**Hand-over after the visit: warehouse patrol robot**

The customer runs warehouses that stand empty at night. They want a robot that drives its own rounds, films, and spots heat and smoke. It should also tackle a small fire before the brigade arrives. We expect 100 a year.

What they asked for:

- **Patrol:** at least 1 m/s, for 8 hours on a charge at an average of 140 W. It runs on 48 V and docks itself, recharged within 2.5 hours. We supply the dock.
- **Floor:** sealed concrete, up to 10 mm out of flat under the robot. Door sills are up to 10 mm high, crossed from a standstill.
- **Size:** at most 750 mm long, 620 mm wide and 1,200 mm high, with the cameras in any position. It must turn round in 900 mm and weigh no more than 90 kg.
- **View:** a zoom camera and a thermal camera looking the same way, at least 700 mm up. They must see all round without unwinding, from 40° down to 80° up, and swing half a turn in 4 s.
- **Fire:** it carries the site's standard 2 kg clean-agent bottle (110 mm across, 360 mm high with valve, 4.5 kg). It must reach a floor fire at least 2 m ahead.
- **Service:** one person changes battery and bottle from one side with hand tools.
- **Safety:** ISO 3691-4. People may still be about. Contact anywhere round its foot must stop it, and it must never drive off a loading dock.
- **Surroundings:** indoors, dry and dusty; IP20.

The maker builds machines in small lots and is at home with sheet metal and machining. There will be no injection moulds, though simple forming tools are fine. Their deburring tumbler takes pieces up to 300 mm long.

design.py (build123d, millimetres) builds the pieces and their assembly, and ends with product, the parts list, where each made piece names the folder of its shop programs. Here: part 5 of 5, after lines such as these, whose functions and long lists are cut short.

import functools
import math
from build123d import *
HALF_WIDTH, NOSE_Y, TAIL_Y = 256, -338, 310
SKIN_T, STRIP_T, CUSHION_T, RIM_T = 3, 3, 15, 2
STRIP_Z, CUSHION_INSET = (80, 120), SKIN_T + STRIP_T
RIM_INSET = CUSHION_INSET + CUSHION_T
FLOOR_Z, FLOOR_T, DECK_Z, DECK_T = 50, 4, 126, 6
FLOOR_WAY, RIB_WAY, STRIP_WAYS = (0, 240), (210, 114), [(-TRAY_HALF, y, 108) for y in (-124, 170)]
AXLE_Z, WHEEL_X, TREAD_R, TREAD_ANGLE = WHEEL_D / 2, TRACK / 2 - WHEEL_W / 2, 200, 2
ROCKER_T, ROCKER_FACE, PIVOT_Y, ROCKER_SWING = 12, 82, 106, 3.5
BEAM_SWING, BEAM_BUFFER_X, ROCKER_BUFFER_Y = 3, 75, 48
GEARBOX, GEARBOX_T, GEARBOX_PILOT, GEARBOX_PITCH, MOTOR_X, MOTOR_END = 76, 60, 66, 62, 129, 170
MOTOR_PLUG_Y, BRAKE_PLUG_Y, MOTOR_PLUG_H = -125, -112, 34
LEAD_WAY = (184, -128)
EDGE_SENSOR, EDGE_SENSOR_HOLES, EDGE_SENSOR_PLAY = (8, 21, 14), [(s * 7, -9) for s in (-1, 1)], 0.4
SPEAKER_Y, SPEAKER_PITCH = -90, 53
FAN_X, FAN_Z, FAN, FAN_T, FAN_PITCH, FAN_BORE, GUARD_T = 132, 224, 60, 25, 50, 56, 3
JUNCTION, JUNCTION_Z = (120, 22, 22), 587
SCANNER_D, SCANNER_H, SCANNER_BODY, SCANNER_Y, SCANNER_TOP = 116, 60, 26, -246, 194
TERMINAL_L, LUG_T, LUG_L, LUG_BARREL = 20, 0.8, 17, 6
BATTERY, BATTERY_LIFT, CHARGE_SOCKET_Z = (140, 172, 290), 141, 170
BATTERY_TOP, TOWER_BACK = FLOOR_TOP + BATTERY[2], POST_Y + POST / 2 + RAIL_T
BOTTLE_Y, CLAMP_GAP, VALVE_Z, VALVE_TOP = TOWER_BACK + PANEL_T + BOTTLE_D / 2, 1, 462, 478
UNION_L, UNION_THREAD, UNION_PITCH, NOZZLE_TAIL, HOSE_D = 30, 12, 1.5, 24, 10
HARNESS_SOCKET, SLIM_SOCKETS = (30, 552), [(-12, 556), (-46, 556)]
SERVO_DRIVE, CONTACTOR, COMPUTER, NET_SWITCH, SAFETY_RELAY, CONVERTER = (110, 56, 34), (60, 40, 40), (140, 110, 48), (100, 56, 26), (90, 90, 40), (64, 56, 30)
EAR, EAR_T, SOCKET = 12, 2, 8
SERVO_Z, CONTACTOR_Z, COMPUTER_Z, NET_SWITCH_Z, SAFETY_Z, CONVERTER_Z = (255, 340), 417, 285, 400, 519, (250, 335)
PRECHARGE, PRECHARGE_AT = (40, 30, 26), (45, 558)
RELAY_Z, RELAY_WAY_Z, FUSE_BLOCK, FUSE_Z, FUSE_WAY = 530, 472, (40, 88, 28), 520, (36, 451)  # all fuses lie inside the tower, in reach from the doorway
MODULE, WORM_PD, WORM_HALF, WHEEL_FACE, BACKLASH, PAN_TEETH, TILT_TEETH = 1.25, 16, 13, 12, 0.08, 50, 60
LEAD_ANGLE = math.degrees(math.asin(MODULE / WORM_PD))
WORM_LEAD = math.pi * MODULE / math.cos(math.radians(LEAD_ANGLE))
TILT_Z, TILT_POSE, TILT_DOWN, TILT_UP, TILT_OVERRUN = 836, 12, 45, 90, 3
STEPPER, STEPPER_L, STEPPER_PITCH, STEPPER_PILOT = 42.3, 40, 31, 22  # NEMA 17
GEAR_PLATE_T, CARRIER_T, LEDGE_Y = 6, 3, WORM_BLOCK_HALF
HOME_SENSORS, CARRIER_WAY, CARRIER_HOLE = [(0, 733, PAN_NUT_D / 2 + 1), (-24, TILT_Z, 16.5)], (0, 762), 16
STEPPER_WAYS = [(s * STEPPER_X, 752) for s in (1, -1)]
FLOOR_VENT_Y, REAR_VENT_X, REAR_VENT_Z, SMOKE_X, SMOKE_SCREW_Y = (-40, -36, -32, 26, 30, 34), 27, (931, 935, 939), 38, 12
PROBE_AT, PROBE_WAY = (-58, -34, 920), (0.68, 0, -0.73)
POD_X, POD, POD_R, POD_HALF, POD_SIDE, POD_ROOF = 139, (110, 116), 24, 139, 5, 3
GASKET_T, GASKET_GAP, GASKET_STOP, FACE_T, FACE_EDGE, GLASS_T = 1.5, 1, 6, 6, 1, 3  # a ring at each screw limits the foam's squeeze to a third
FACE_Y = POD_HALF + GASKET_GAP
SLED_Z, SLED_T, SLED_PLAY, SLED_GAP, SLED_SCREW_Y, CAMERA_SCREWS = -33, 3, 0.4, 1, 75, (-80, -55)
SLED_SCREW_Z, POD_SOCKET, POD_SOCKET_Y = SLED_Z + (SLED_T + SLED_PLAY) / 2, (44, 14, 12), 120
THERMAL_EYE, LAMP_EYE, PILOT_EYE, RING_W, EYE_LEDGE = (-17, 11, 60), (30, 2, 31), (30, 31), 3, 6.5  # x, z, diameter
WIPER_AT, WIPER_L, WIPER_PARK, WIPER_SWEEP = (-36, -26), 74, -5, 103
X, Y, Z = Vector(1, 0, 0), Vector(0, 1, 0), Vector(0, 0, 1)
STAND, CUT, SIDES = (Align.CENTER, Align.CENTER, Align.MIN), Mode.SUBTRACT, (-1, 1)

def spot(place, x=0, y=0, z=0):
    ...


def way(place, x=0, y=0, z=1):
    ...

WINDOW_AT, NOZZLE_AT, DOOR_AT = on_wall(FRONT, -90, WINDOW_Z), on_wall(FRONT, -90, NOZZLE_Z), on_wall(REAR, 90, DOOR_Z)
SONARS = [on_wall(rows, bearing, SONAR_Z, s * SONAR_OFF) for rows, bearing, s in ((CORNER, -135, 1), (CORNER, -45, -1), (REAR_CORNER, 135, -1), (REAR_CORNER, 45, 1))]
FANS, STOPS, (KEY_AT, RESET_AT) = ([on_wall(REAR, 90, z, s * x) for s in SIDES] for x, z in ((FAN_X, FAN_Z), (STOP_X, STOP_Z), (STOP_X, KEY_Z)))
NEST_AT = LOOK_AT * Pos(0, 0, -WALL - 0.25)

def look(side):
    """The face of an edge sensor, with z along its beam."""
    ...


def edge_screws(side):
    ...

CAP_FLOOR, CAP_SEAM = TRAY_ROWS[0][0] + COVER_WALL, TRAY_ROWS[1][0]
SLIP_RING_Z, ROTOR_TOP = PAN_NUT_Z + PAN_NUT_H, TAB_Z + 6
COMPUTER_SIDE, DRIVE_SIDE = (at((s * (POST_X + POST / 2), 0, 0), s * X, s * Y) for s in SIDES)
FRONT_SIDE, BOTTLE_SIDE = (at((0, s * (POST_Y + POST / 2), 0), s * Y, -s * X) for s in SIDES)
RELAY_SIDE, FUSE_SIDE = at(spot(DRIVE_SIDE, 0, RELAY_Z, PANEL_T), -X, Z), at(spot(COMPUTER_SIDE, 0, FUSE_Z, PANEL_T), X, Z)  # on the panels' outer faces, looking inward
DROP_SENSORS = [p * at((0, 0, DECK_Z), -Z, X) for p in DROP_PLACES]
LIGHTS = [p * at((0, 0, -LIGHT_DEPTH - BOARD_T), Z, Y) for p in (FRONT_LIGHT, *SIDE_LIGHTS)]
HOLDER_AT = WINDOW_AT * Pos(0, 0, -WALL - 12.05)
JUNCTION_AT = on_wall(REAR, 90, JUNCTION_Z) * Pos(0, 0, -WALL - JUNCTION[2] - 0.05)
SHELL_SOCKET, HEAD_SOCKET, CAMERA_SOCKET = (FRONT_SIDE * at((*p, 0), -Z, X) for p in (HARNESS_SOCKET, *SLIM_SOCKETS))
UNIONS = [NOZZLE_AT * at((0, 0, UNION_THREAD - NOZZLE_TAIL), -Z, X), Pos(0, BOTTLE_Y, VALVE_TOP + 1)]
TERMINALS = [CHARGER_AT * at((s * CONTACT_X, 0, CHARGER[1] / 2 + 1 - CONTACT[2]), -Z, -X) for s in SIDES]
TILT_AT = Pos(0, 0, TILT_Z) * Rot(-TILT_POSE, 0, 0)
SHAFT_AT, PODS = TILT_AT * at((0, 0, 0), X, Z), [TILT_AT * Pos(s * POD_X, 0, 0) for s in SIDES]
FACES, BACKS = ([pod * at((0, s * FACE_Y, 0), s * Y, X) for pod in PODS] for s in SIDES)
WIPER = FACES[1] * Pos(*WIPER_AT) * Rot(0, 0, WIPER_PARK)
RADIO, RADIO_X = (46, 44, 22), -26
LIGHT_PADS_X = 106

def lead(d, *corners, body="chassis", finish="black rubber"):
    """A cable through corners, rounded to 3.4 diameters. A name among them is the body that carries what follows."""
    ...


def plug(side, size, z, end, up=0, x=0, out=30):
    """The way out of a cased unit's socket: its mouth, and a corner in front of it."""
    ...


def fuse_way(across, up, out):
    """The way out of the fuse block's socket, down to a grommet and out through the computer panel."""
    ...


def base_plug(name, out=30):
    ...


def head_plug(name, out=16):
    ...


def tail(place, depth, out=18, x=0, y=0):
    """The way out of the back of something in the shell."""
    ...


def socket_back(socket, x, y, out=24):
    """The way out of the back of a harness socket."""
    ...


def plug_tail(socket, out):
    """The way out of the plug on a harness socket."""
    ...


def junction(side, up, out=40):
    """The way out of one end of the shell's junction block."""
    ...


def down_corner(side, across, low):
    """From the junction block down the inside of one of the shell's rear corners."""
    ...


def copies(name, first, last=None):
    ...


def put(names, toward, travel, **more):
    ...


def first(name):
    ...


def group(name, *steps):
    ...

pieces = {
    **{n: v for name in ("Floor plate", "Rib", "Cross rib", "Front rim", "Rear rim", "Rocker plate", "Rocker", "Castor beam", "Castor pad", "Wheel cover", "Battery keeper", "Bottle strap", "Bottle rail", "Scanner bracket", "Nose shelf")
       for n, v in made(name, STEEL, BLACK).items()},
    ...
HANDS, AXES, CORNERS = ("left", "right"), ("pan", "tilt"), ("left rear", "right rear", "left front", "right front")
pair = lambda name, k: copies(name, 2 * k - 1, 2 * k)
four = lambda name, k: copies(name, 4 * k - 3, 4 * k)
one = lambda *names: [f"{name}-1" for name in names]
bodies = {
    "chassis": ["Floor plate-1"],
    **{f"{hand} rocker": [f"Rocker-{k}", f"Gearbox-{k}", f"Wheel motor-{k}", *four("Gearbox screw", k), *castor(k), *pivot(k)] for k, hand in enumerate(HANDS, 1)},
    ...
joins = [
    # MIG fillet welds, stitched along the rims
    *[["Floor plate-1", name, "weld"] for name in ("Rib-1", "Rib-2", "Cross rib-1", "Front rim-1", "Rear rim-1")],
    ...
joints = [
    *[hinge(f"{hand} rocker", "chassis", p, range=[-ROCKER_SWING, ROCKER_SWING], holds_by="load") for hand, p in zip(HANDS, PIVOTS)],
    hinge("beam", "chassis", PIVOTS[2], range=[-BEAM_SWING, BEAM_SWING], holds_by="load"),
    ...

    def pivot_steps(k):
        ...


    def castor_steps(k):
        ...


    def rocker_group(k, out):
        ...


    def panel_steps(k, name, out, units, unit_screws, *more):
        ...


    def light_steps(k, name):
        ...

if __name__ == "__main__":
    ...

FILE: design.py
    def worm_steps(k):
        rings = lambda n: [f"Worm outer ring-{n}", f"Worm inner ring-{n}"]
        return [group(f"worm {k}", first(f"Worm-{k}"), put(rings(2 * k - 1), Y, 10), put(rings(2 * k), -Y, 35)),
                group(f"worm block {k}", first(f"Worm block-{k}"), put(f"Gear dowel-{k + 2}", -Y, 10), put(f"Worm shim-{k}", -Y, 62), put(f"@worm {k}", -Y, 65)), put(f"@worm block {k}", Y, 32), put(four("Worm block screw", k), -Y, 15),
                put([f"Stepper-{k}", f"Stepper shaft-{k}"], Y, 30), put(four("Stepper screw", k), -Y, 12)]

    def pod_steps(k, out, face_steps, cameras, camera_screws, shield):
        """The back goes on last, when the leads out of the shaft have been plugged in."""
        return [group(f"sled {k}", first(f"Sled-{k}"), put([*cameras, f"Pod socket-{k}"], UP, 10), put(camera_screws, -UP, 10)),
                group(f"pod {k}", first(f"Pod tube-{k}"), put(f"Pod hub-{k}", -out, 15), put(four("Pod hub screw", k), -out, 22), put(f"@sled {k}", -AHEAD, 285), put(pair("Sled screw", k), -out, 10),
                      put(f"Pod gasket-{k}", AHEAD, 8), put(four("Gasket stop", k), AHEAD, 8), *face_steps, put(four("Shield spacer", k), UP, 8), put(shield, UP, 60), put(four("Shield screw", k), UP, 12)),
                put(f"@pod {k}", out, 30), put(f"Pod set screw-{k}", -UP, 25),
                put(f"Pod gasket-{k + 2}", -AHEAD, 14), put(four("Gasket stop", k + 2), -AHEAD, 14), put(f"Pod back-{k}", -AHEAD, 14), put(four("Pod screw", k + 1), -AHEAD, 20)]

    UP, AHEAD, AFT, FORE = Vector(way(TILT_AT)), Vector(way(FACES[0])), Vector(way(DOOR_AT)), Vector(way(WINDOW_AT))
    order = [
        first("Floor plate-1"), put(copies("Rib", 2), Z, 10), put("Cross rib-1", Z, 80), put("Front rim-1", Z, 80), put("Nose shelf-1", Z, 30), put("Rear rim-1", Z, 80), put(copies("Deck dowel", 2), Z, 10),
        put("Front cushion-1", Z, 80), put("Rear cushion-1", Z, 80), put(copies("Rim bush", 2), X, 8), put(copies("Beam guide", 2), -Y, 10), {"put": copies("Guide screw", 4), "path": [[0, 80, 0], [0, 0, 60]]},
        put("Front switch strip-1", -Z, 75), put("Rear switch strip-1", -Z, 75), put("Front skin-1", Z, 80), put("Rear skin-1", Z, 80),
        put(copies("Cable bush", 2), Y, 8), put("Cable bush-3", Z, 10), put(copies("Floor light", 5), -Z, 10),
        group("beam", first("Castor beam-1"), put(copies("Castor pad", 3, 4), -Z, 10), *pivot_steps(3), *castor_steps(3), *castor_steps(4)),
        group("deck", first("Deck-1"), put(copies("Grommet", 6), Z, 12), put(copies("Buffer", 5, 6), -Z, 15),
              *[step for k, p in enumerate(DROP_SENSORS, 1) for step in (put(f"Drop sensor-{k}", way(p), 10), put(pair("Drop sensor screw", k), way(p), 12))],
              put(copies("Post", 4), Z, 10), put(copies("Post screw", 4), -Z, 25), put(copies("Shell dowel", 4), Z, 10)),
        put("@deck", Z, 160), put(copies("Deck screw", 8), Z, 15), put("@beam", -Z, 80), put(copies("Beam seat screw", 4), Z, 25), put(copies("Guide shim", 2), -Z, 55),
        put(copies("Wheel cover", 2), Z, 30), put(copies("Wheel cover screw", 4), Z, 12),
        rocker_group(1, -X), put("@rocker 1", -Z, 110), rocker_group(2, X), put("@rocker 2", -Z, 110), put(copies("Rocker plate screw", 12), -Z, 14),
        put("Slot liner-1", Z, 70), put(copies("Liner screw", 4), Z, 12),
        group("scanner", first("Scanner bracket-1"), put("Laser scanner-1", -Z, 10), put(copies("Scanner screw", 4), Z, 14)), put("@scanner", Z, 70), put(copies("Scanner bracket screw", 2), Z, 14),
        group("contacts", first("Contact block-1"), put(copies("Charging contact", 2), Y, 12), put(copies("Contact screw", 4), -Y, 30), put(copies("Terminal post", 2), -Y, 30),
              put(copies("Ring lug", 2), -Y, 8), put(copies("Terminal screw", 2), -Y, 12)), put("@contacts", Z, 10), put(copies("Contact block screw", 2), Z, 45),
        put(copies("Slot nut", 16)[::2], Z, 440), put(copies("Slot nut", 16)[1::2], Z, 230), put(copies("Bottle rail", 2), Y, 10), put(four("Panel screw", 4), Y, 15),
        group("head plate", first("Head plate-1"), put(copies("Pedestal dowel", 2), Z, 10)), put("@head plate", Z, 10), put(copies("Head plate screw", 4), Z, 30),
        *panel_steps(1, "Computer panel", -X, one("Computer", "Network hub", "Safety relay"), copies("Unit screw", 6), put(copies("Panel grommet", 4, 5), -X, 8), put("Fuse block-1", X, 10), put(copies("Unit screw", 21, 22), X, 10)),
        *panel_steps(2, "Drive panel", X, [*copies("Servo drive", 2), *one("Drive contactor", "Precharge relay")], copies("Unit screw", 7, 14), put("Panel grommet-3", X, 8), put("Main relay-1", -X, 10), put(copies("Unit screw", 19, 20), -X, 10)),
        *panel_steps(3, "Front panel", -Y, one("Converter 24 V", "Converter 12 V"), copies("Unit screw", 15, 18), put(copies("Panel grommet", 2), -Y, 8),
                     put(["Harness socket-1", *copies("Slim socket", 2)], Y, 20), put(["Socket nut-1", *copies("Slim socket nut", 2)], -Y, 16),
                     put(four("Standoff", 1), -Y, 10), put("Base board-1", -Y, 10), put(four("Board screw", 1), -Y, 10)),
        group("shell", first("Shell-1"), put(pair("Shell block", 1), X, 20), put(pair("Shell block", 2), -X, 20), put("Shell gasket-1", Z, 8), put("Junction block-1", -AFT, 10),
              group("nest", first("Sensor nest-1"), *[step for k, s in enumerate(SIDES, 1) for step in (put(f"Edge sensor-{k}", way(look(s), z=-1), 20), put(pair("Edge sensor screw", k), way(edge_screws(s)[0]), 20))]),
              put("@nest", way(NEST_AT, z=-1), 15),
              *light_steps(1, "Front lens-1"), *light_steps(2, "Side lens-1"), *light_steps(3, "Side lens-2"),
              put("Camera holder-1", -FORE, 15), put("Front window-1", FORE, 10), put("Front camera-1", -FORE, 18), put(copies("Front camera screw", 2), -FORE, 12),
              put("Nozzle-1", way(NOZZLE_AT), 35), put("Nozzle nut-1", way(NOZZLE_AT, z=-1), 24), put("Hose union-1", way(NOZZLE_AT, z=-1), 15),
              *[step for k, p in enumerate(SONARS, 1) for step in (put(f"Ultrasonic sensor-{k}", way(p), 26), put(f"Sensor nut-{k}", way(p, z=-1), 22))],
              put(copies("Door insert", 6), AFT, 8), put(copies("Fan guard", 2), AFT, 8), put(["Fan frame-1", "Fan rotor-1"], -AFT, 15), put(["Fan frame-2", "Fan rotor-2"], -AFT, 15),
              put(copies("Fan screw", 8), AFT, 45), put(copies("Fan nut", 8), -AFT, 12),
              *[put([f"Stop button body-{k}", f"Stop button head-{k}"], AFT, 18) for k in (1, 2)], put(one("Key switch", "Reset button"), AFT, 45), put(copies("Button nut", 4), -AFT, 40), {"put": copies("Stop button contacts", 2), "path": [list(-AFT * 60), [0, 0, -430]]}),
        put("@shell", Z, 520),
        # Each belt is slid on together with its pulleys, and tensioned by its stepper
        group("gear plate", first("Gear plate-1"), *worm_steps(1), *worm_steps(2), put([*copies("Motor pulley", 2), *copies("Worm pulley", 2)], -Y, 22), put(copies("Pulley screw", 4), X, 8), {"put": copies("Belt", 2), "in_place": "wound"}),
        group("pan joint", first("Pan hub-1"), put(["Pan outer ring-2", "Pan inner ring-2"], -Z, 48), put(one("Pan spacer", "Spindle spacer"), -Z, 34), put(["Pan outer ring-1", "Pan inner ring-1"], -Z, 28), put("Pan circlip-1", -Z, 14), put("Pan seal-1", -Z, 10),
              put("Spindle-1", -Z, 82), put("Pan key-1", X, 8), put("Pan wheel-1", Z, 38), put("Spindle nut-1", Z, 14), put(["Slip ring-1", "Slip ring rotor-1"], Z, 36), put(copies("Slip ring screw", 3), Z, 14)),
        group("tilt shaft", first("Tilt shaft-1"), put("Tilt key-2", UP, 8)),
        group("carrier", first("Board carrier-1"), put(copies("Carrier bush", 3), Y, 8), put(four("Standoff", 2), Y, 10), put(copies("Home sensor", 2), Y, 20), put(copies("Home sensor nut", 2), Y, 24)),
        group("front cover", first("Front cover-1"), put("Status window-1", -Y, 10)),
        group("head", first("Column frame-1"), put(copies("Gear dowel", 2), -Y, 25), put("@gear plate", -Y, 85), put(copies("Gear plate screw", 4), -Y, 25),
              put("@pan joint", -Z, 90, lead=PAN_TEETH * WORM_LEAD / math.tan(math.radians(LEAD_ANGLE)), at=[0, 0, 0]), put(copies("Pan hub screw", 4), -Z, 25),
              put("Pedestal-1", -Z, 15), put(copies("Spindle screw", 4), -Z, 25),
              {"put": ["Tilt wheel-1"], "path": [[0, 0, 7], [0, 90, 0]]}, put("@tilt shaft", -X, 170), put("Tilt circlip-2", X, 84), {"put": ["Stop pin-1"], "path": [list(UP * 7.7), [0, 60, 0]]},
              *[step for k, s in zip((1, 2), SIDES) for step in (put(f"Frame circlip-{k}", s * X, 48), put([f"Tilt outer ring-{k}", f"Tilt inner ring-{k}"], s * X, 46), put(f"Tilt circlip-{2 * k - 1}", s * X, 34), put(f"Tilt seal-{k}", s * X, 32), put(f"Tilt key-{2 * k - 1}", UP, 8))],
              put("@carrier", Y, 35), put(copies("Carrier screw", 4), Y, 15), put("Head board-1", Y, 10), put(four("Board screw", 2), Y, 10),
              group("stalk", first("Cap stalk-1"), put("Air probe-1", PROBE_WAY, 8), put("Smoke detector-1", Z, 25), put(copies("Detector screw", 2), -Z, 12)), put("@stalk", Z, 20), put(copies("Stalk screw", 2), Z, 50), put("Radio-1", Z, 25),
              *pod_steps(1, -X, [put("Zoom face-1", AHEAD, 10), put(copies("Zoom face screw", 4), AHEAD, 20), put("Zoom pane-1", AHEAD, 8)], ["Zoom camera-1"], pair("Camera screw", 1), "Left shield-1"),
              group("face", first("Thermal face-1"), put("Eye bezel-1", AHEAD, 8), put(one("Thermal pane", "Lamp pane"), AHEAD, 8), put("Daylight sensor-1", AHEAD, 20), put(one("Wiper motor", "Wiper shaft"), -AHEAD, 15),
                    put("Wiper hub-1", AHEAD, 8), put("Wiper set screw-1", way(WIPER, -1, 0, 0), 8),
                    group("wiper", first("Blade back-1"), put("Wiper blade-1", -AHEAD, 5), put("Wiper arm-1", AHEAD, 8), put("Blade pin-1", way(WIPER, 0, 1, 0), 12)), put("@wiper", AHEAD, 8), put("Wiper arm screw-1", AHEAD, 8)),
              *pod_steps(2, X, [put("@face", AHEAD, 50), put(four("Pod screw", 1), AHEAD, 20)], one("Thermal camera", "Illuminator"), copies("Camera screw", 3, 6), "Right shield-1"),
              put("Cap-1", Z, 22), put(pair("Cap screw", 1), -Y, 20), put(pair("Cap screw", 2), Y, 20), put("@front cover", -Y, 20), put(four("Cover screw", 1), -Y, 40), put("Rear cover-1", Y, 20), put(four("Cover screw", 2), Y, 40)),
        put("@head", Z, 30), put(copies("Pedestal screw", 4), Z, 32),

        # What follows goes in through the doorway.
        {"put": ["Harness plug-1", *copies("Slim plug", 2)], "path": [[0, 30, 0], [0, 0, -50], [0, 400, 0]]}, {"put": ["Battery-1"], "path": [[0, 0, BATTERY_LIFT], [0, 400, 0]]},
        group("extinguisher", first("Extinguisher bottle-1"), put("Extinguisher valve-1", Z, 10)),
        group("bottle panel", first("Bottle panel-1"), put("Battery keeper-1", -Y, 8), put(copies("Keeper screw", 2), Y, 12), put("Keeper pad-1", -Z, 6),
              put("@extinguisher", Y, 10), put(copies("Bottle strap", 2), Y, 120), put(copies("Bottle strap screw", 4), Y, 12)),
        {"put": ["@bottle panel"], "path": [[0, 0, 63], [0, 300, 0]]}, put(copies("Bottle panel screw", 4), Y, 12), put("Hose union-2", Z, 15),
        group("door", first("Door-1"), put("Alarm sounder-1", -AFT, 10), put(copies("Sounder screw", 4), AFT, 10)), put("@door", AFT, 40), put(copies("Door screw", 6), AFT, 12),
    ]

    # Rails
    #   48 V: battery, 60 A fuse, 10 mm2 cores > main relay (key switch), 40 A fuse, 6 mm2 cores > drive contactor > two servo drives (10 A, 25 A peak) > motor and encoder in one hybrid cable each.
    #     The precharge relay bridges the contactor with 22 ohm for 0.5 s before it closes: the drives' 2 x 1000 uF fill with 2.3 A at most, and the contacts close on less than 1 V.
    #   24 V, 10 A: the main relay's 7.5 A tap > converter, 1.5 mm2 cores > fuse block, with a fuse for each branch:
    #     3 A on 0.5 mm2: computer (1.1 A); 12 V converter (1.4 A).
    #     2 A on 0.25 mm2: safety relay with both brakes and the coils of contactor and precharge relay (1.2 A); head board (0.9 A); the two stepper drivers (1.2 A a phase), through the safety relay.
    #     1 A on 0.14 mm2: scanner (0.25 A); the drives' logic (0.4 A); drop and edge sensors (0.1 A), by way of the safety relay's sensor terminals.
    #   12 V, 5 A: converter, 0.75 mm2 cores > base board, 4 A fuse > lights, fans, sounder, ultrasonic sensors, and through the safety relay the extinguisher valve; network hub, which feeds the front camera.
    #   12 V, 1.5 A on the head board: radio, and a lead to each pod's socket, for cameras, illuminator and wiper. The head board makes 5 V for itself, smoke detector and air probe; the base board its 3.3 V.
    # Safety relay
    #   Inputs, 19 of 24: stop buttons in series 2, strips 4, scanner 2, drop sensors 4, edge sensors 2, drives ready 2, reset button, key, and the contactor's mirror contact. It reads both encoders from the drives.
    #   Solid-state outputs, 11 of 12: STO channels 2, brakes 2 (two-pole, each on a lead of its own), the scanner's field select 4, slow-down, contactor, precharge. Relay outputs, 3 of 4: stepper rail, valve, STOPPED to the base board.
    #   A strip or drop sensor takes off both STO channels and the brakes' current at once; the scanner's field, one of four by speed, does so after the drives have braked. The contactor stays closed, and only a creep away is allowed.
    #   A stop button also opens contactor, stepper rail and valve, until the reset button is pressed with the mirror contact showing the contactor open.
    #   The brakes grip 60 ms after a trip, 90 at worst. Reversing and docking are held to 0.08 m/s, and stop in 8.9 mm at worst, of the 10 that the tail's cushion gives.
    #   Turning on the spot is held to 20 deg/s, at which a side closes with 0.077 m/s and stops in 8.1 mm at worst, of the 8.5 before the deck's edge.
    #   More than 0.08 m/s ahead is allowed only while both edge sensors find the floor within 50 mm of its level; a lost echo slows the robot, and trips nothing.
    #   If the drives haven't begun to brake 0.1 s later, the brakes close: 620 mm at worst from 1.18 m/s at a friction of 0.4, of the 660 that the sensors look ahead.
    #   In the key's third position it keeps the contactor open and the torque off, and lifts the brakes, so that the robot can be pushed.
    # Leads
    #   CAN joins computer, battery, base board and drives; RS-485 joins base board and head board; Ethernet joins computer, scanner, radio and cameras.
    #   On the base board a TVS array stands behind each bus socket: SM712 on RS-485, NUP2105L on CAN. Two resistors there bias the RS-485 pair, so that it idles high.
    #   The safety relay's lead has that board's only 3-way JST PH, and the valve's its only 2-way PH; the supply has a VH, and the other leads XH.
    #   Head, shell and front camera each hang on one plug in the front panel, reached through the doorway. The shell's leads meet in its junction block.
    #   Each lead in the head has a keyed plug and a socket to itself: JST PH (2 mm, 2 A) for motors and 12 V, JST GH (1.25 mm, 1 A a way) for the rest.
    #   The largest, 9.8 x 4.5, passes the carrier's 13 mm bushes; those that pass the 12 mm bores of shaft and stalk are 6.3 x 4.5 at most.
    back = lambda points: points[::-1]
    relay, contactor = (functools.partial(plug, side, CONTACTOR, z) for side, z in ((RELAY_SIDE, 0), (DRIVE_SIDE, CONTACTOR_Z)))
    precharge = functools.partial(plug, DRIVE_SIDE, PRECHARGE, PRECHARGE_AT[1], x=PRECHARGE_AT[0])
    right_drive, left_drive = (functools.partial(plug, DRIVE_SIDE, SERVO_DRIVE, z) for z in SERVO_Z)
    computer, hub, safety = (functools.partial(plug, COMPUTER_SIDE, size, z) for size, z in ((COMPUTER, COMPUTER_Z), (NET_SWITCH, NET_SWITCH_Z), (SAFETY_RELAY, SAFETY_Z)))
    supply_24, supply_12 = (functools.partial(plug, FRONT_SIDE, CONVERTER, z) for z in CONVERTER_Z)
    glow, scan_z, strip_x, in_pod = FLOOR_Z - 2.5, SCANNER_TOP - 8, SKIN_T + STRIP_T - HALF_WIDTH, SLED_Z + SLED_T + POD_SOCKET[2] / 2
    (_, front_strip_y, strip_z), (_, rear_strip_y, _) = STRIP_WAYS
    through_deck = lambda s, x, y, low: [(s * (LEAD_WAY[0] + x), LEAD_WAY[1] + y, z) for z in (175, low)]
    to_motor = lambda s, y: [(s * MOTOR_X, y, 165), f"{HANDS[s > 0]} rocker", (s * MOTOR_X, y, AXLE_Z + MOTOR_PLUG_H)]
    from_scanner = lambda y: [(x, SCANNER_Y + y, scan_z) for x in (-math.sqrt(SCANNER_D**2 / 4 - y**2), y - 100)]
    behind_tower = lambda y, z: [(s * 126, y, z) for s in SIDES]
    shaft = lambda x, y=0, z=0: spot(TILT_AT, x, y, z)
    into_pod = lambda s, x, y: ["tilt", shaft(x, y, 26), shaft(x, y), *[shaft(s * (POD_X - 10 - 2 * y), *p) for p in ((y, 0), (POD_SOCKET_Y, 0), (POD_SOCKET_Y, in_pod + POD_SOCKET[2] / 2))]]
    from_pod_socket = lambda k, x, *corners: [spot(PODS[k], *p) for p in ((x, POD_SOCKET_Y - POD_SOCKET[1] / 2, in_pod), *corners)]
    cables = [
        *[cable for s, colour in zip(SIDES, ("black rubber", "orange rubber")) for cable in (
            lead(7, *[(45, 4 * s - 60, z) for z in (BATTERY_TOP + SOCKET, 370)], *back(relay(-1, 4 * s - 9, out=52)), finish=colour),
            lead(5.5, *relay(-1, 7 + 3 * s, out=20), (144 - 3 * s, 7 + 3 * s, RELAY_WAY_Z), (144 - 3 * s, 84 - 4 * s, 468), *back(contactor(1, 8 + 3 * s, out=46 - 4 * s)), finish=colour),
            lead(5.5, *contactor(-1, 3 * s - 10, out=50 + 3 * s), *back(left_drive(-1, 19 - 3 * s, out=25 + 3 * s)), finish=colour),
            lead(5.5, *contactor(-1, 3 * s + 4, out=63 + 3 * s), (138, -101 - 3 * s, 340), *back(right_drive(-1, 19 - 3 * s, out=38 + 3 * s)), finish=colour))],
        lead(3, *precharge(1, -8, out=16), (134, 89, 500), (134, 60, 470), *back(contactor(1, 16, out=18)), finish="orange rubber"),
        lead(3, *precharge(-1, out=75), *back(contactor(-1, 14, out=20)), finish="orange rubber"),
        lead(7, *right_drive(-1, -12, out=95), (MOTOR_X, -150, 200), *to_motor(1, MOTOR_PLUG_Y)),
        lead(7, *left_drive(-1, -12, out=62), (-MOTOR_X, -165, 262), (-MOTOR_X, -150, 200), *to_motor(-1, MOTOR_PLUG_Y)),
        lead(5, *relay(1, -10, out=21), (64, -50, 593), (56, -50, 520), (56, -135, 520), (138, -125, 478), (100, -116, 400), *back(supply_24(1, out=60)), finish="orange rubber"),
        lead(4, *supply_12(-1, 16, out=40), (-80, -145, 370), *back(base_plug("supply")), finish="red rubber"),
        lead(4, *supply_12(-1, 0, out=60), (-126, -104, 355), *back(hub(1, -16, out=40)), finish="red rubber"),
        # To the fuse block, and from it
        lead(6, *supply_24(-1, out=60), (-150, -111, 300), (-150, -90, 446), *back(fuse_way(38, -5, 40)), finish="red rubber"),
        lead(4, *fuse_way(32, -8, 48), (-158, -100, 440), (-158, -144, 292), (68, -140, 284), *back(supply_12(1, out=40)), finish="red rubber"),
        lead(3, *fuse_way(24, 0, 54), (-165, -110, 448), (-165, -150, 244), *back(from_scanner(6)), finish="red rubber"),
        lead(4, *fuse_way(-38, -8, 20), (-114, 112, 436), *back(computer(-1, 40, out=20)), finish="red rubber"),
        lead(4, *fuse_way(-32, 4, 18), (-128, 80, 455), *back(safety(-1, -36, out=27)), finish="red rubber"),
        lead(3, *fuse_way(-26, -2, 26), (-136, 135, 449), *behind_tower(125, 600), *back(left_drive(1, 4, out=62)), finish="red rubber"),
        lead(3, *left_drive(1, -4, out=28), (146, 91, 290), *back(right_drive(1, 4, out=28)), finish="red rubber"),
        # Charging, CAN and Ethernet
        *[lead(5, *[spot(p, 0, LUG_L + reach, TERMINAL_L + LUG_BARREL / 2) for reach in (0, 18)], (s * 100, 215, 180), *[(s * x, y, CHARGE_SOCKET_Z) for x, y in ((100, 125), (62, 116), (62, BATTERY[1] / 2 + 6))], finish=colour)
          for s, p, colour in zip(SIDES, TERMINALS[::-1], ("black rubber", "red rubber"))],
        lead(3, (-45, -60, BATTERY_TOP + SOCKET), (-45, -60, 380), (-62, -58, 518), (-62, -146, 518), (-132, -146, 470), *back(computer(1, 32, out=68)), finish="purple rubber"),
        lead(3, *computer(1, 20, out=62), *back(base_plug("bus", 42)), finish="purple rubber"),
        lead(3, *computer(-1, -40, out=60), *behind_tower(122, 601), *back(left_drive(1, 12, out=59)), finish="purple rubber"),
        lead(3, *left_drive(1, -12, out=20), (146, 83, 290), *back(right_drive(1, 12, out=20)), finish="purple rubber"),
        lead(4, *computer(-1, 28, out=20), *back(hub(-1, -12, out=14)), finish="blue rubber"),
        lead(5, *from_scanner(-6), (-145, -165, 225), *back(hub(1, 0, out=76)), finish="blue rubber"),
        # From the safety relay: to the scanner, each drive's STO and encoder, each brake, precharge relay and contactor, base board and strips
        lead(5, *safety(1, -4, out=104), (-135, -175, 235), *back(from_scanner(0))),
        lead(5, *safety(-1, 36, out=20), *behind_tower(110, 618), *back(left_drive(1, 20, out=27)), finish="yellow rubber"),
        lead(5, *safety(-1, 10, out=97), *behind_tower(151, 618), (126, 151, 360), (126, 112, 315), *back(right_drive(1, 20, out=49)), finish="yellow rubber"),
        lead(3, *safety(1, -36, out=20), (-172, -90, 460), (-175, -105, 230), *to_motor(-1, BRAKE_PLUG_Y), finish="yellow rubber"),
        lead(3, *safety(1, -30, out=40), (-110, -185, 450), (140, -185, 400), (150, -112, 220), *to_motor(1, BRAKE_PLUG_Y), finish="yellow rubber"),
        lead(3, *safety(-1, 28, out=50), *behind_tower(104, 596), *back(precharge(1, 8, out=22))),
        lead(3, *safety(-1, 18, out=65), *behind_tower(118, 612), *back(contactor(1, -12, out=72))),
        lead(3, *base_plug("safety", 42), (-111, -133, 516), *back(safety(1, 14, out=45))),
        lead(3, *safety(1, -14, out=59), (-164, -138, 248), *through_deck(-1, 5, 4, strip_z), (strip_x, front_strip_y, strip_z)),
        lead(3, *safety(-1, -4, out=98), (-144, 158, 190), (-144, 158, 119), (-185, rear_strip_y, 119), (-215, rear_strip_y, strip_z), (strip_x, rear_strip_y, strip_z)),
        lead(HOSE_D, *[spot(UNIONS[0], z=UNION_L + reach) for reach in (0, 39)], (160, -155, 548), (160, 130, 548), (0, BOTTLE_Y, 548), spot(UNIONS[1], z=UNION_L)),
        lead(3, *base_plug("valve", 16), (-114, -127, 498), *back(safety(1, 6, out=48))),
        lead(3, *safety(-1, -30, out=60), (-100, BOTTLE_Y, VALVE_Z), (-52, BOTTLE_Y, VALVE_Z)),
        # To the shell's socket, and from its plug to the junction block
        *[lead(3, *base_plug(name, out), *back(socket_back(SHELL_SOCKET, x, y, out))) for name, out, x, y in (("lights", 20, -8, 4), ("sonar", 22, -8, 8), ("sounder", 18, -3, 8), ("fans", 28, 2, 8))],
        lead(5, *safety(1, 22, out=66), (-138, -140, 592), *back(socket_back(SHELL_SOCKET, 0, -8, 30))),
        lead(3, *relay(1, 8, out=32), (64, -42, 600), (64, -42, 514), (64, -126, 514), (56, -130, 548), *back(socket_back(SHELL_SOCKET, 7, -4))),
        lead(10, *plug_tail(SHELL_SOCKET, 60), *back(tail(JUNCTION_AT, 0, 60, -HARNESS_SOCKET[0])), finish="grey rubber"),
        # The front camera's own lead
        lead(4, *hub(1, 8, out=72), (-142, -120, 562), *back(socket_back(CAMERA_SOCKET, 0, 0, 18)), finish="blue rubber"),
        lead(4, *plug_tail(CAMERA_SOCKET, 60), (-60, 140, 592), (-160, 140, 594), (-160, -150, 594), *back(tail(HOLDER_AT, 10, 16)), finish="blue rubber"),
        # In the shell
        lead(3, *junction(-1, 4), (-168, 135, 586), (-168, -140, 586), (-120, -190, 520), *back(tail(LIGHTS[0], 0, 18, LIGHT_PADS_X))),
        *[lead(3, *[spot(JUNCTION_AT, 48 - 3 * s, -JUNCTION[1] / 2 - reach, JUNCTION[2] / 2) for reach in (0, 16 + 2 * s)], (-166, 140, 566 - 2 * s), (3 * s - 166, -140, 566 - 2 * s), *corners, *back(tail(look(s), EDGE_SENSOR[2], 14, 0, -5)))
          for s, corners in zip(SIDES, ([(-110, -180, 500), (-20, -178, 470)], [(-105, -185, 515)]))],
        *[lead(3, *junction(s, 0), (s * 170, 135, 580), (s * 170, 0, 580), *back(tail(p, 0, 14, LIGHT_PADS_X))) for s, p in zip(SIDES, LIGHTS[1:])],
        *[lead(3, *junction(s, -8, 28), *back(tail(p, 47, 30))) for s, p in zip(SIDES[::-1], STOPS)],
        *[lead(3, *junction(s, 8), *down_corner(s, 10 * s, 490), *back(tail(p, 40, 25))) for s, p in zip(SIDES, (RESET_AT, KEY_AT))],
        lead(3, *[spot(JUNCTION_AT, -40, -JUNCTION[1] / 2 - reach, JUNCTION[2] / 2) for reach in (0, 60)], *[spot(DOOR_AT, x, SPEAKER_Y + y, -24) for x, y in ((50, 150), (0, 60), (0, 22))]),
        *[lead(3, *junction(s, -4), *down_corner(s, 0, 330), spot(p, 0, 60, -16), spot(p, 0, FAN / 2, -16)) for s, p in zip(SIDES[::-1], FANS)],
        lead(3, *junction(-1, -4, 50), *down_corner(-1, 10, 330), *back(tail(SONARS[2], 22, 18, 4))),
        lead(3, *tail(SONARS[0], 22, 30, 4), *back(tail(SONARS[1], 22, 30, -4))),
        lead(3, *tail(SONARS[0], 22, 24, -4), (-185, -100, 262), (-185, 100, 262), *back(tail(SONARS[2], 22))),
        lead(3, *tail(SONARS[1], 22, 24, 4), (185, -100, 262), (185, 100, 262), *back(tail(SONARS[3], 22))),
        # Under the deck
        lead(3, *safety(1, -24, out=54), (-170, -116, 235), *through_deck(-1, 0, -5, RIB_WAY[1]), *[(-RIB_WAY[0], y, RIB_WAY[1]) for y in (-160, -200)], *[spot(DROP_SENSORS[0], -x, 0, 11) for x in (25, 13)]),
        lead(3, *[spot(DROP_SENSORS[0], x, 0, 11) for x in (13, 25)], *[spot(DROP_SENSORS[1], -x, 0, 11) for x in (25, 13)]),
        lead(3, *safety(-1, -20, out=90), (-135, 164, 190), (-135, 164, 116), *[spot(DROP_SENSORS[2], 0, y, 10) for y in (40, 7)]),
        lead(3, spot(DROP_SENSORS[2], 13, 0, 12), spot(DROP_SENSORS[3], -13, 0, 12)),
        lead(2.5, *base_plug("floor", 48), (178, -120, 330), (178, 110, 330), (136, 160, 190), (136, 160, 100), (90, 205, 100), (*FLOOR_WAY, 100), (*FLOOR_WAY, glow - 1.3), (0, 250, glow - 1.3), (0, 258, glow)),
        lead(2.5, *base_plug("floor", 54), (140, -160, 225), *through_deck(1, 0, -5, RIB_WAY[1]), (RIB_WAY[0], -160, RIB_WAY[1]), (RIB_WAY[0], -200, RIB_WAY[1]), (42, -192, RIB_WAY[1]), (42, -192, glow), (42, -176, glow)),
        lead(2.5, (10, -170, glow), (-10, -170, glow)),
        *[lead(2.5, *base_plug("floor", 66), (s * 150, -165, 235), *through_deck(s, -4, 4, 108), (s * 214, -100, 96), (s * 214, -86, 75), (s * 214, -86, glow), (s * 223, -86, glow)) for s in SIDES],
        # To the head's socket, and from its plug to the slip ring
        lead(4, *hub(1, 16, out=62), (-120, -134, 556), (-54, -157, 568), *back(socket_back(HEAD_SOCKET, -3, -2, 32)), finish="blue rubber"),
        lead(3, *base_plug("head", 22), *back(socket_back(HEAD_SOCKET, 3, 4, 22))),
        lead(3, *fuse_way(28, 6, 26), (-136, -120, 460), (-112, -125, 540), *back(socket_back(HEAD_SOCKET, -3, 4, 17)), finish="red rubber"),
        lead(3, *safety(1, 32, out=62), *back(socket_back(HEAD_SOCKET, 3, -2, 48)), finish="red rubber"),
        lead(8, *plug_tail(HEAD_SOCKET, 37), (0, 0, 610), (0, 0, SLIP_RING_Z - 32), finish="grey rubber"),
        # In the head
        lead(3, (2, 0, ROTOR_TOP), (2, 0, CARRIER_WAY[1]), (2, 62, CARRIER_WAY[1] - 4), *back(head_plug("supply", 18)), body="pan", finish="red rubber"),
        lead(2, (0, 2, ROTOR_TOP), (0, 2, CARRIER_WAY[1] - 3), (-2, 58, CARRIER_WAY[1] - 5), *back(head_plug("motor rail", 32)), body="pan", finish="red rubber"),
        lead(3, (-2, 0, ROTOR_TOP), (-2, 0, CARRIER_WAY[1]), (-2, 66, CARRIER_WAY[1]), (11, 64, 842), (11, 11, 868), (11, 11, 945), (RADIO_X + RADIO[0] / 2, 11, 945), body="pan", finish="blue rubber"),
        *[lead(3, (x, STEPPER_L - LEDGE_Y, z), (x, 60, z), *back(head_plug(f"{axis} motor")), body="pan") for (x, z), axis in zip(STEPPER_WAYS, AXES)],
        lead(2, (0, HOME_SENSORS[0][2] + 26, HOME_SENSORS[0][1]), (0, 66, HOME_SENSORS[0][1]), *back(head_plug("pan home", 22)), body="pan"),
        lead(2, (HOME_SENSORS[1][0], HOME_SENSORS[1][2] + 26, TILT_Z), (HOME_SENSORS[1][0], 58, TILT_Z), *back(head_plug("tilt home", 14)), body="pan"),
        lead(2, *head_plug("radio", 12), (14, 54, 845), (14, 12, 870), (12, 8, 938), (RADIO_X + RADIO[0] / 2, 8, 938), body="pan", finish="red rubber"),
        lead(3, *head_plug("probe", 12), (8, 54, 850), (8, 9, 876), (8, 9, 966), (SMOKE_X, 5, 966), (SMOKE_X, 5, CAP_FLOOR + 23), body="pan"),
        lead(2, (SMOKE_X, -5, CAP_FLOOR + 23), (SMOKE_X, -5, 964), (-52, -23, 958), tuple(Vector(PROBE_AT) - Vector(PROBE_WAY) * 6 + Vector(0.3, 0.3, 0.9) * 3), body="pan"),
        *[lead(3, (RADIO_X + RADIO[0] / 2, 6, z), (x, 6, z), (x, 6, 876), (x, 2 * s - 29, 876), (39 - 3 * s, 2 * s - 29, 874), *into_pod(s, 34 - 3 * s, 2 * s), body="pan", finish="blue rubber") for s, x, z in ((-1, 9, 941), (1, 13, 934))],
        *[lead(2, *head_plug(f"{HANDS[s > 0]} pod", 15 + s), (24 + 3 * s, 54, 848), (24 + 3 * s, 12, 876), (34 + 5 * s, -20, 874), *into_pod(s, 34 + 5 * s, -2.5 * s), body="pan", finish="red rubber") for s in SIDES],
        # In the pods: to the cameras, the illuminator with its daylight sensor, and the wiper, which the thermal camera triggers
        *[lead(3, *from_pod_socket(k, x, *corners), body="tilt") for k, x, *corners in (
            (0, 0, (0, -35, in_pod)), (1, THERMAL_EYE[0], (THERMAL_EYE[0], -45, in_pod)), (1, 18, (18, 60, in_pod), (LAMP_EYE[0], 0, in_pod), (LAMP_EYE[0], -45, in_pod)), (1, 11, (11, -104, in_pod), (WIPER_AT[0] + 8, -104, WIPER_AT[1])))],
        lead(2, *[spot(PODS[1], LAMP_EYE[0], y, z) for y, z in ((-45, 8), (-32, 8), (-32, PILOT_EYE[1]), (10 - FACE_Y, PILOT_EYE[1]))], body="tilt"),
    ]

    product = {
        "name": "Warehouse fire-watch and patrol robot",
        "yearly": 100,
        "pieces": pieces,
        "bodies": bodies,
        "joins": joins,
        "joints": joints,
        "stops": [*[{"joint": f"{hand} rocker", "at": s * ROCKER_SWING, "between": [f"Rocker-{k}", f"Buffer-{2 * k - (s > 0)}"]} for k, hand in enumerate(HANDS, 1) for s in SIDES],
                  *[{"joint": "beam", "at": s * BEAM_SWING, "between": ["Castor beam-1", f"Buffer-{5 + (s < 0)}"]} for s in SIDES]],
        "couples": [c for k, (axis, teeth) in enumerate(zip(AXES, (PAN_TEETH, TILT_TEETH)), 1) for c in (
            {"follows": f"{axis} worm", "drive": axis, "ratio": teeth, "between": [f"Worm-{k}", f"{axis.title()} wheel-1"]},
            {"follows": f"{axis} rotor", "drive": f"{axis} worm", "between": [f"Motor pulley-{k}", f"Worm pulley-{k}"], "belt": f"Belt-{k}"})],
        # A stepper gives half its holding torque on the move, and a self-locking worm passes 40% of that.
        "drives": [*[{"joint": f"{hand} wheel", "by": [f"Wheel motor-{k}", f"Gearbox output-{k}"], "rated": 11, "peak": 30, "speed": 900, "brake": True} for k, hand in enumerate(HANDS, 1)],
                   {"joint": "pan", "by": ["Stepper-1", "Stepper shaft-1"], "rated": 4, "peak": 8, "speed": 60},
                   {"joint": "tilt", "by": ["Stepper-2", "Stepper shaft-2"], "rated": 5, "peak": 10, "speed": 40},
                   {"joint": "wiper", "by": ["Wiper motor-1", "Wiper shaft-1"], "rated": 0.2, "peak": 0.4, "speed": 90},
                   *[{"joint": name, "by": [f"Fan frame-{k}", f"Fan rotor-{k}"], "rated": 0.003, "peak": 0.005, "speed": 24000} for k, name in enumerate(("intake fan", "exhaust fan"), 1)]],
        "tools": [{"on": "Zoom face-1", "at": spot(FACES[0], z=FACE_T), "payload_kg": 0}],  # its payload is its cameras and extinguisher, which stand among the pieces
        "rolls": {"along": [0, -1, 0], "wheels": [*[[f"{hand} wheel", f"Tyre-{k}"] for k, hand in enumerate(HANDS, 1)], *[[f"{corner} castor", f"Castor wheel-{k}"] for k, corner in enumerate(CORNERS, 1)]]},
        "bends": [["Wiper blade-1", name] for name in one("Thermal face", "Eye bezel", "Thermal pane", "Lamp pane")],
        "cables": cables,
        "order": order,
        "show": [{"move": {"roll": 700}, "seconds": 1.5}, {"move": {"pan": 80, "tilt": 45}, "seconds": 1.3}, {"move": {"pan": -110, "tilt": -35}, "seconds": 2},
                 {"move": {"pan": 0, "tilt": 0, "wiper": WIPER_SWEEP}, "seconds": 1.3}, {"light": True, "move": {"wiper": 0, "roll": 1100}, "seconds": 1}],
        "spec": {"grams": 70000, "size": [2 * HALF_WIDTH, None, 1000], "volts": 48, "watts": 140, "ip": 20, "run_hours": 8,
                 "loads": [{"on": "Front rim-1", "newtons": 800, "way": [0, 1, 0], "at": [0, NOSE_Y + RIM_INSET, sum(STRIP_Z) / 2]}]},  # the drives' peak push
    }
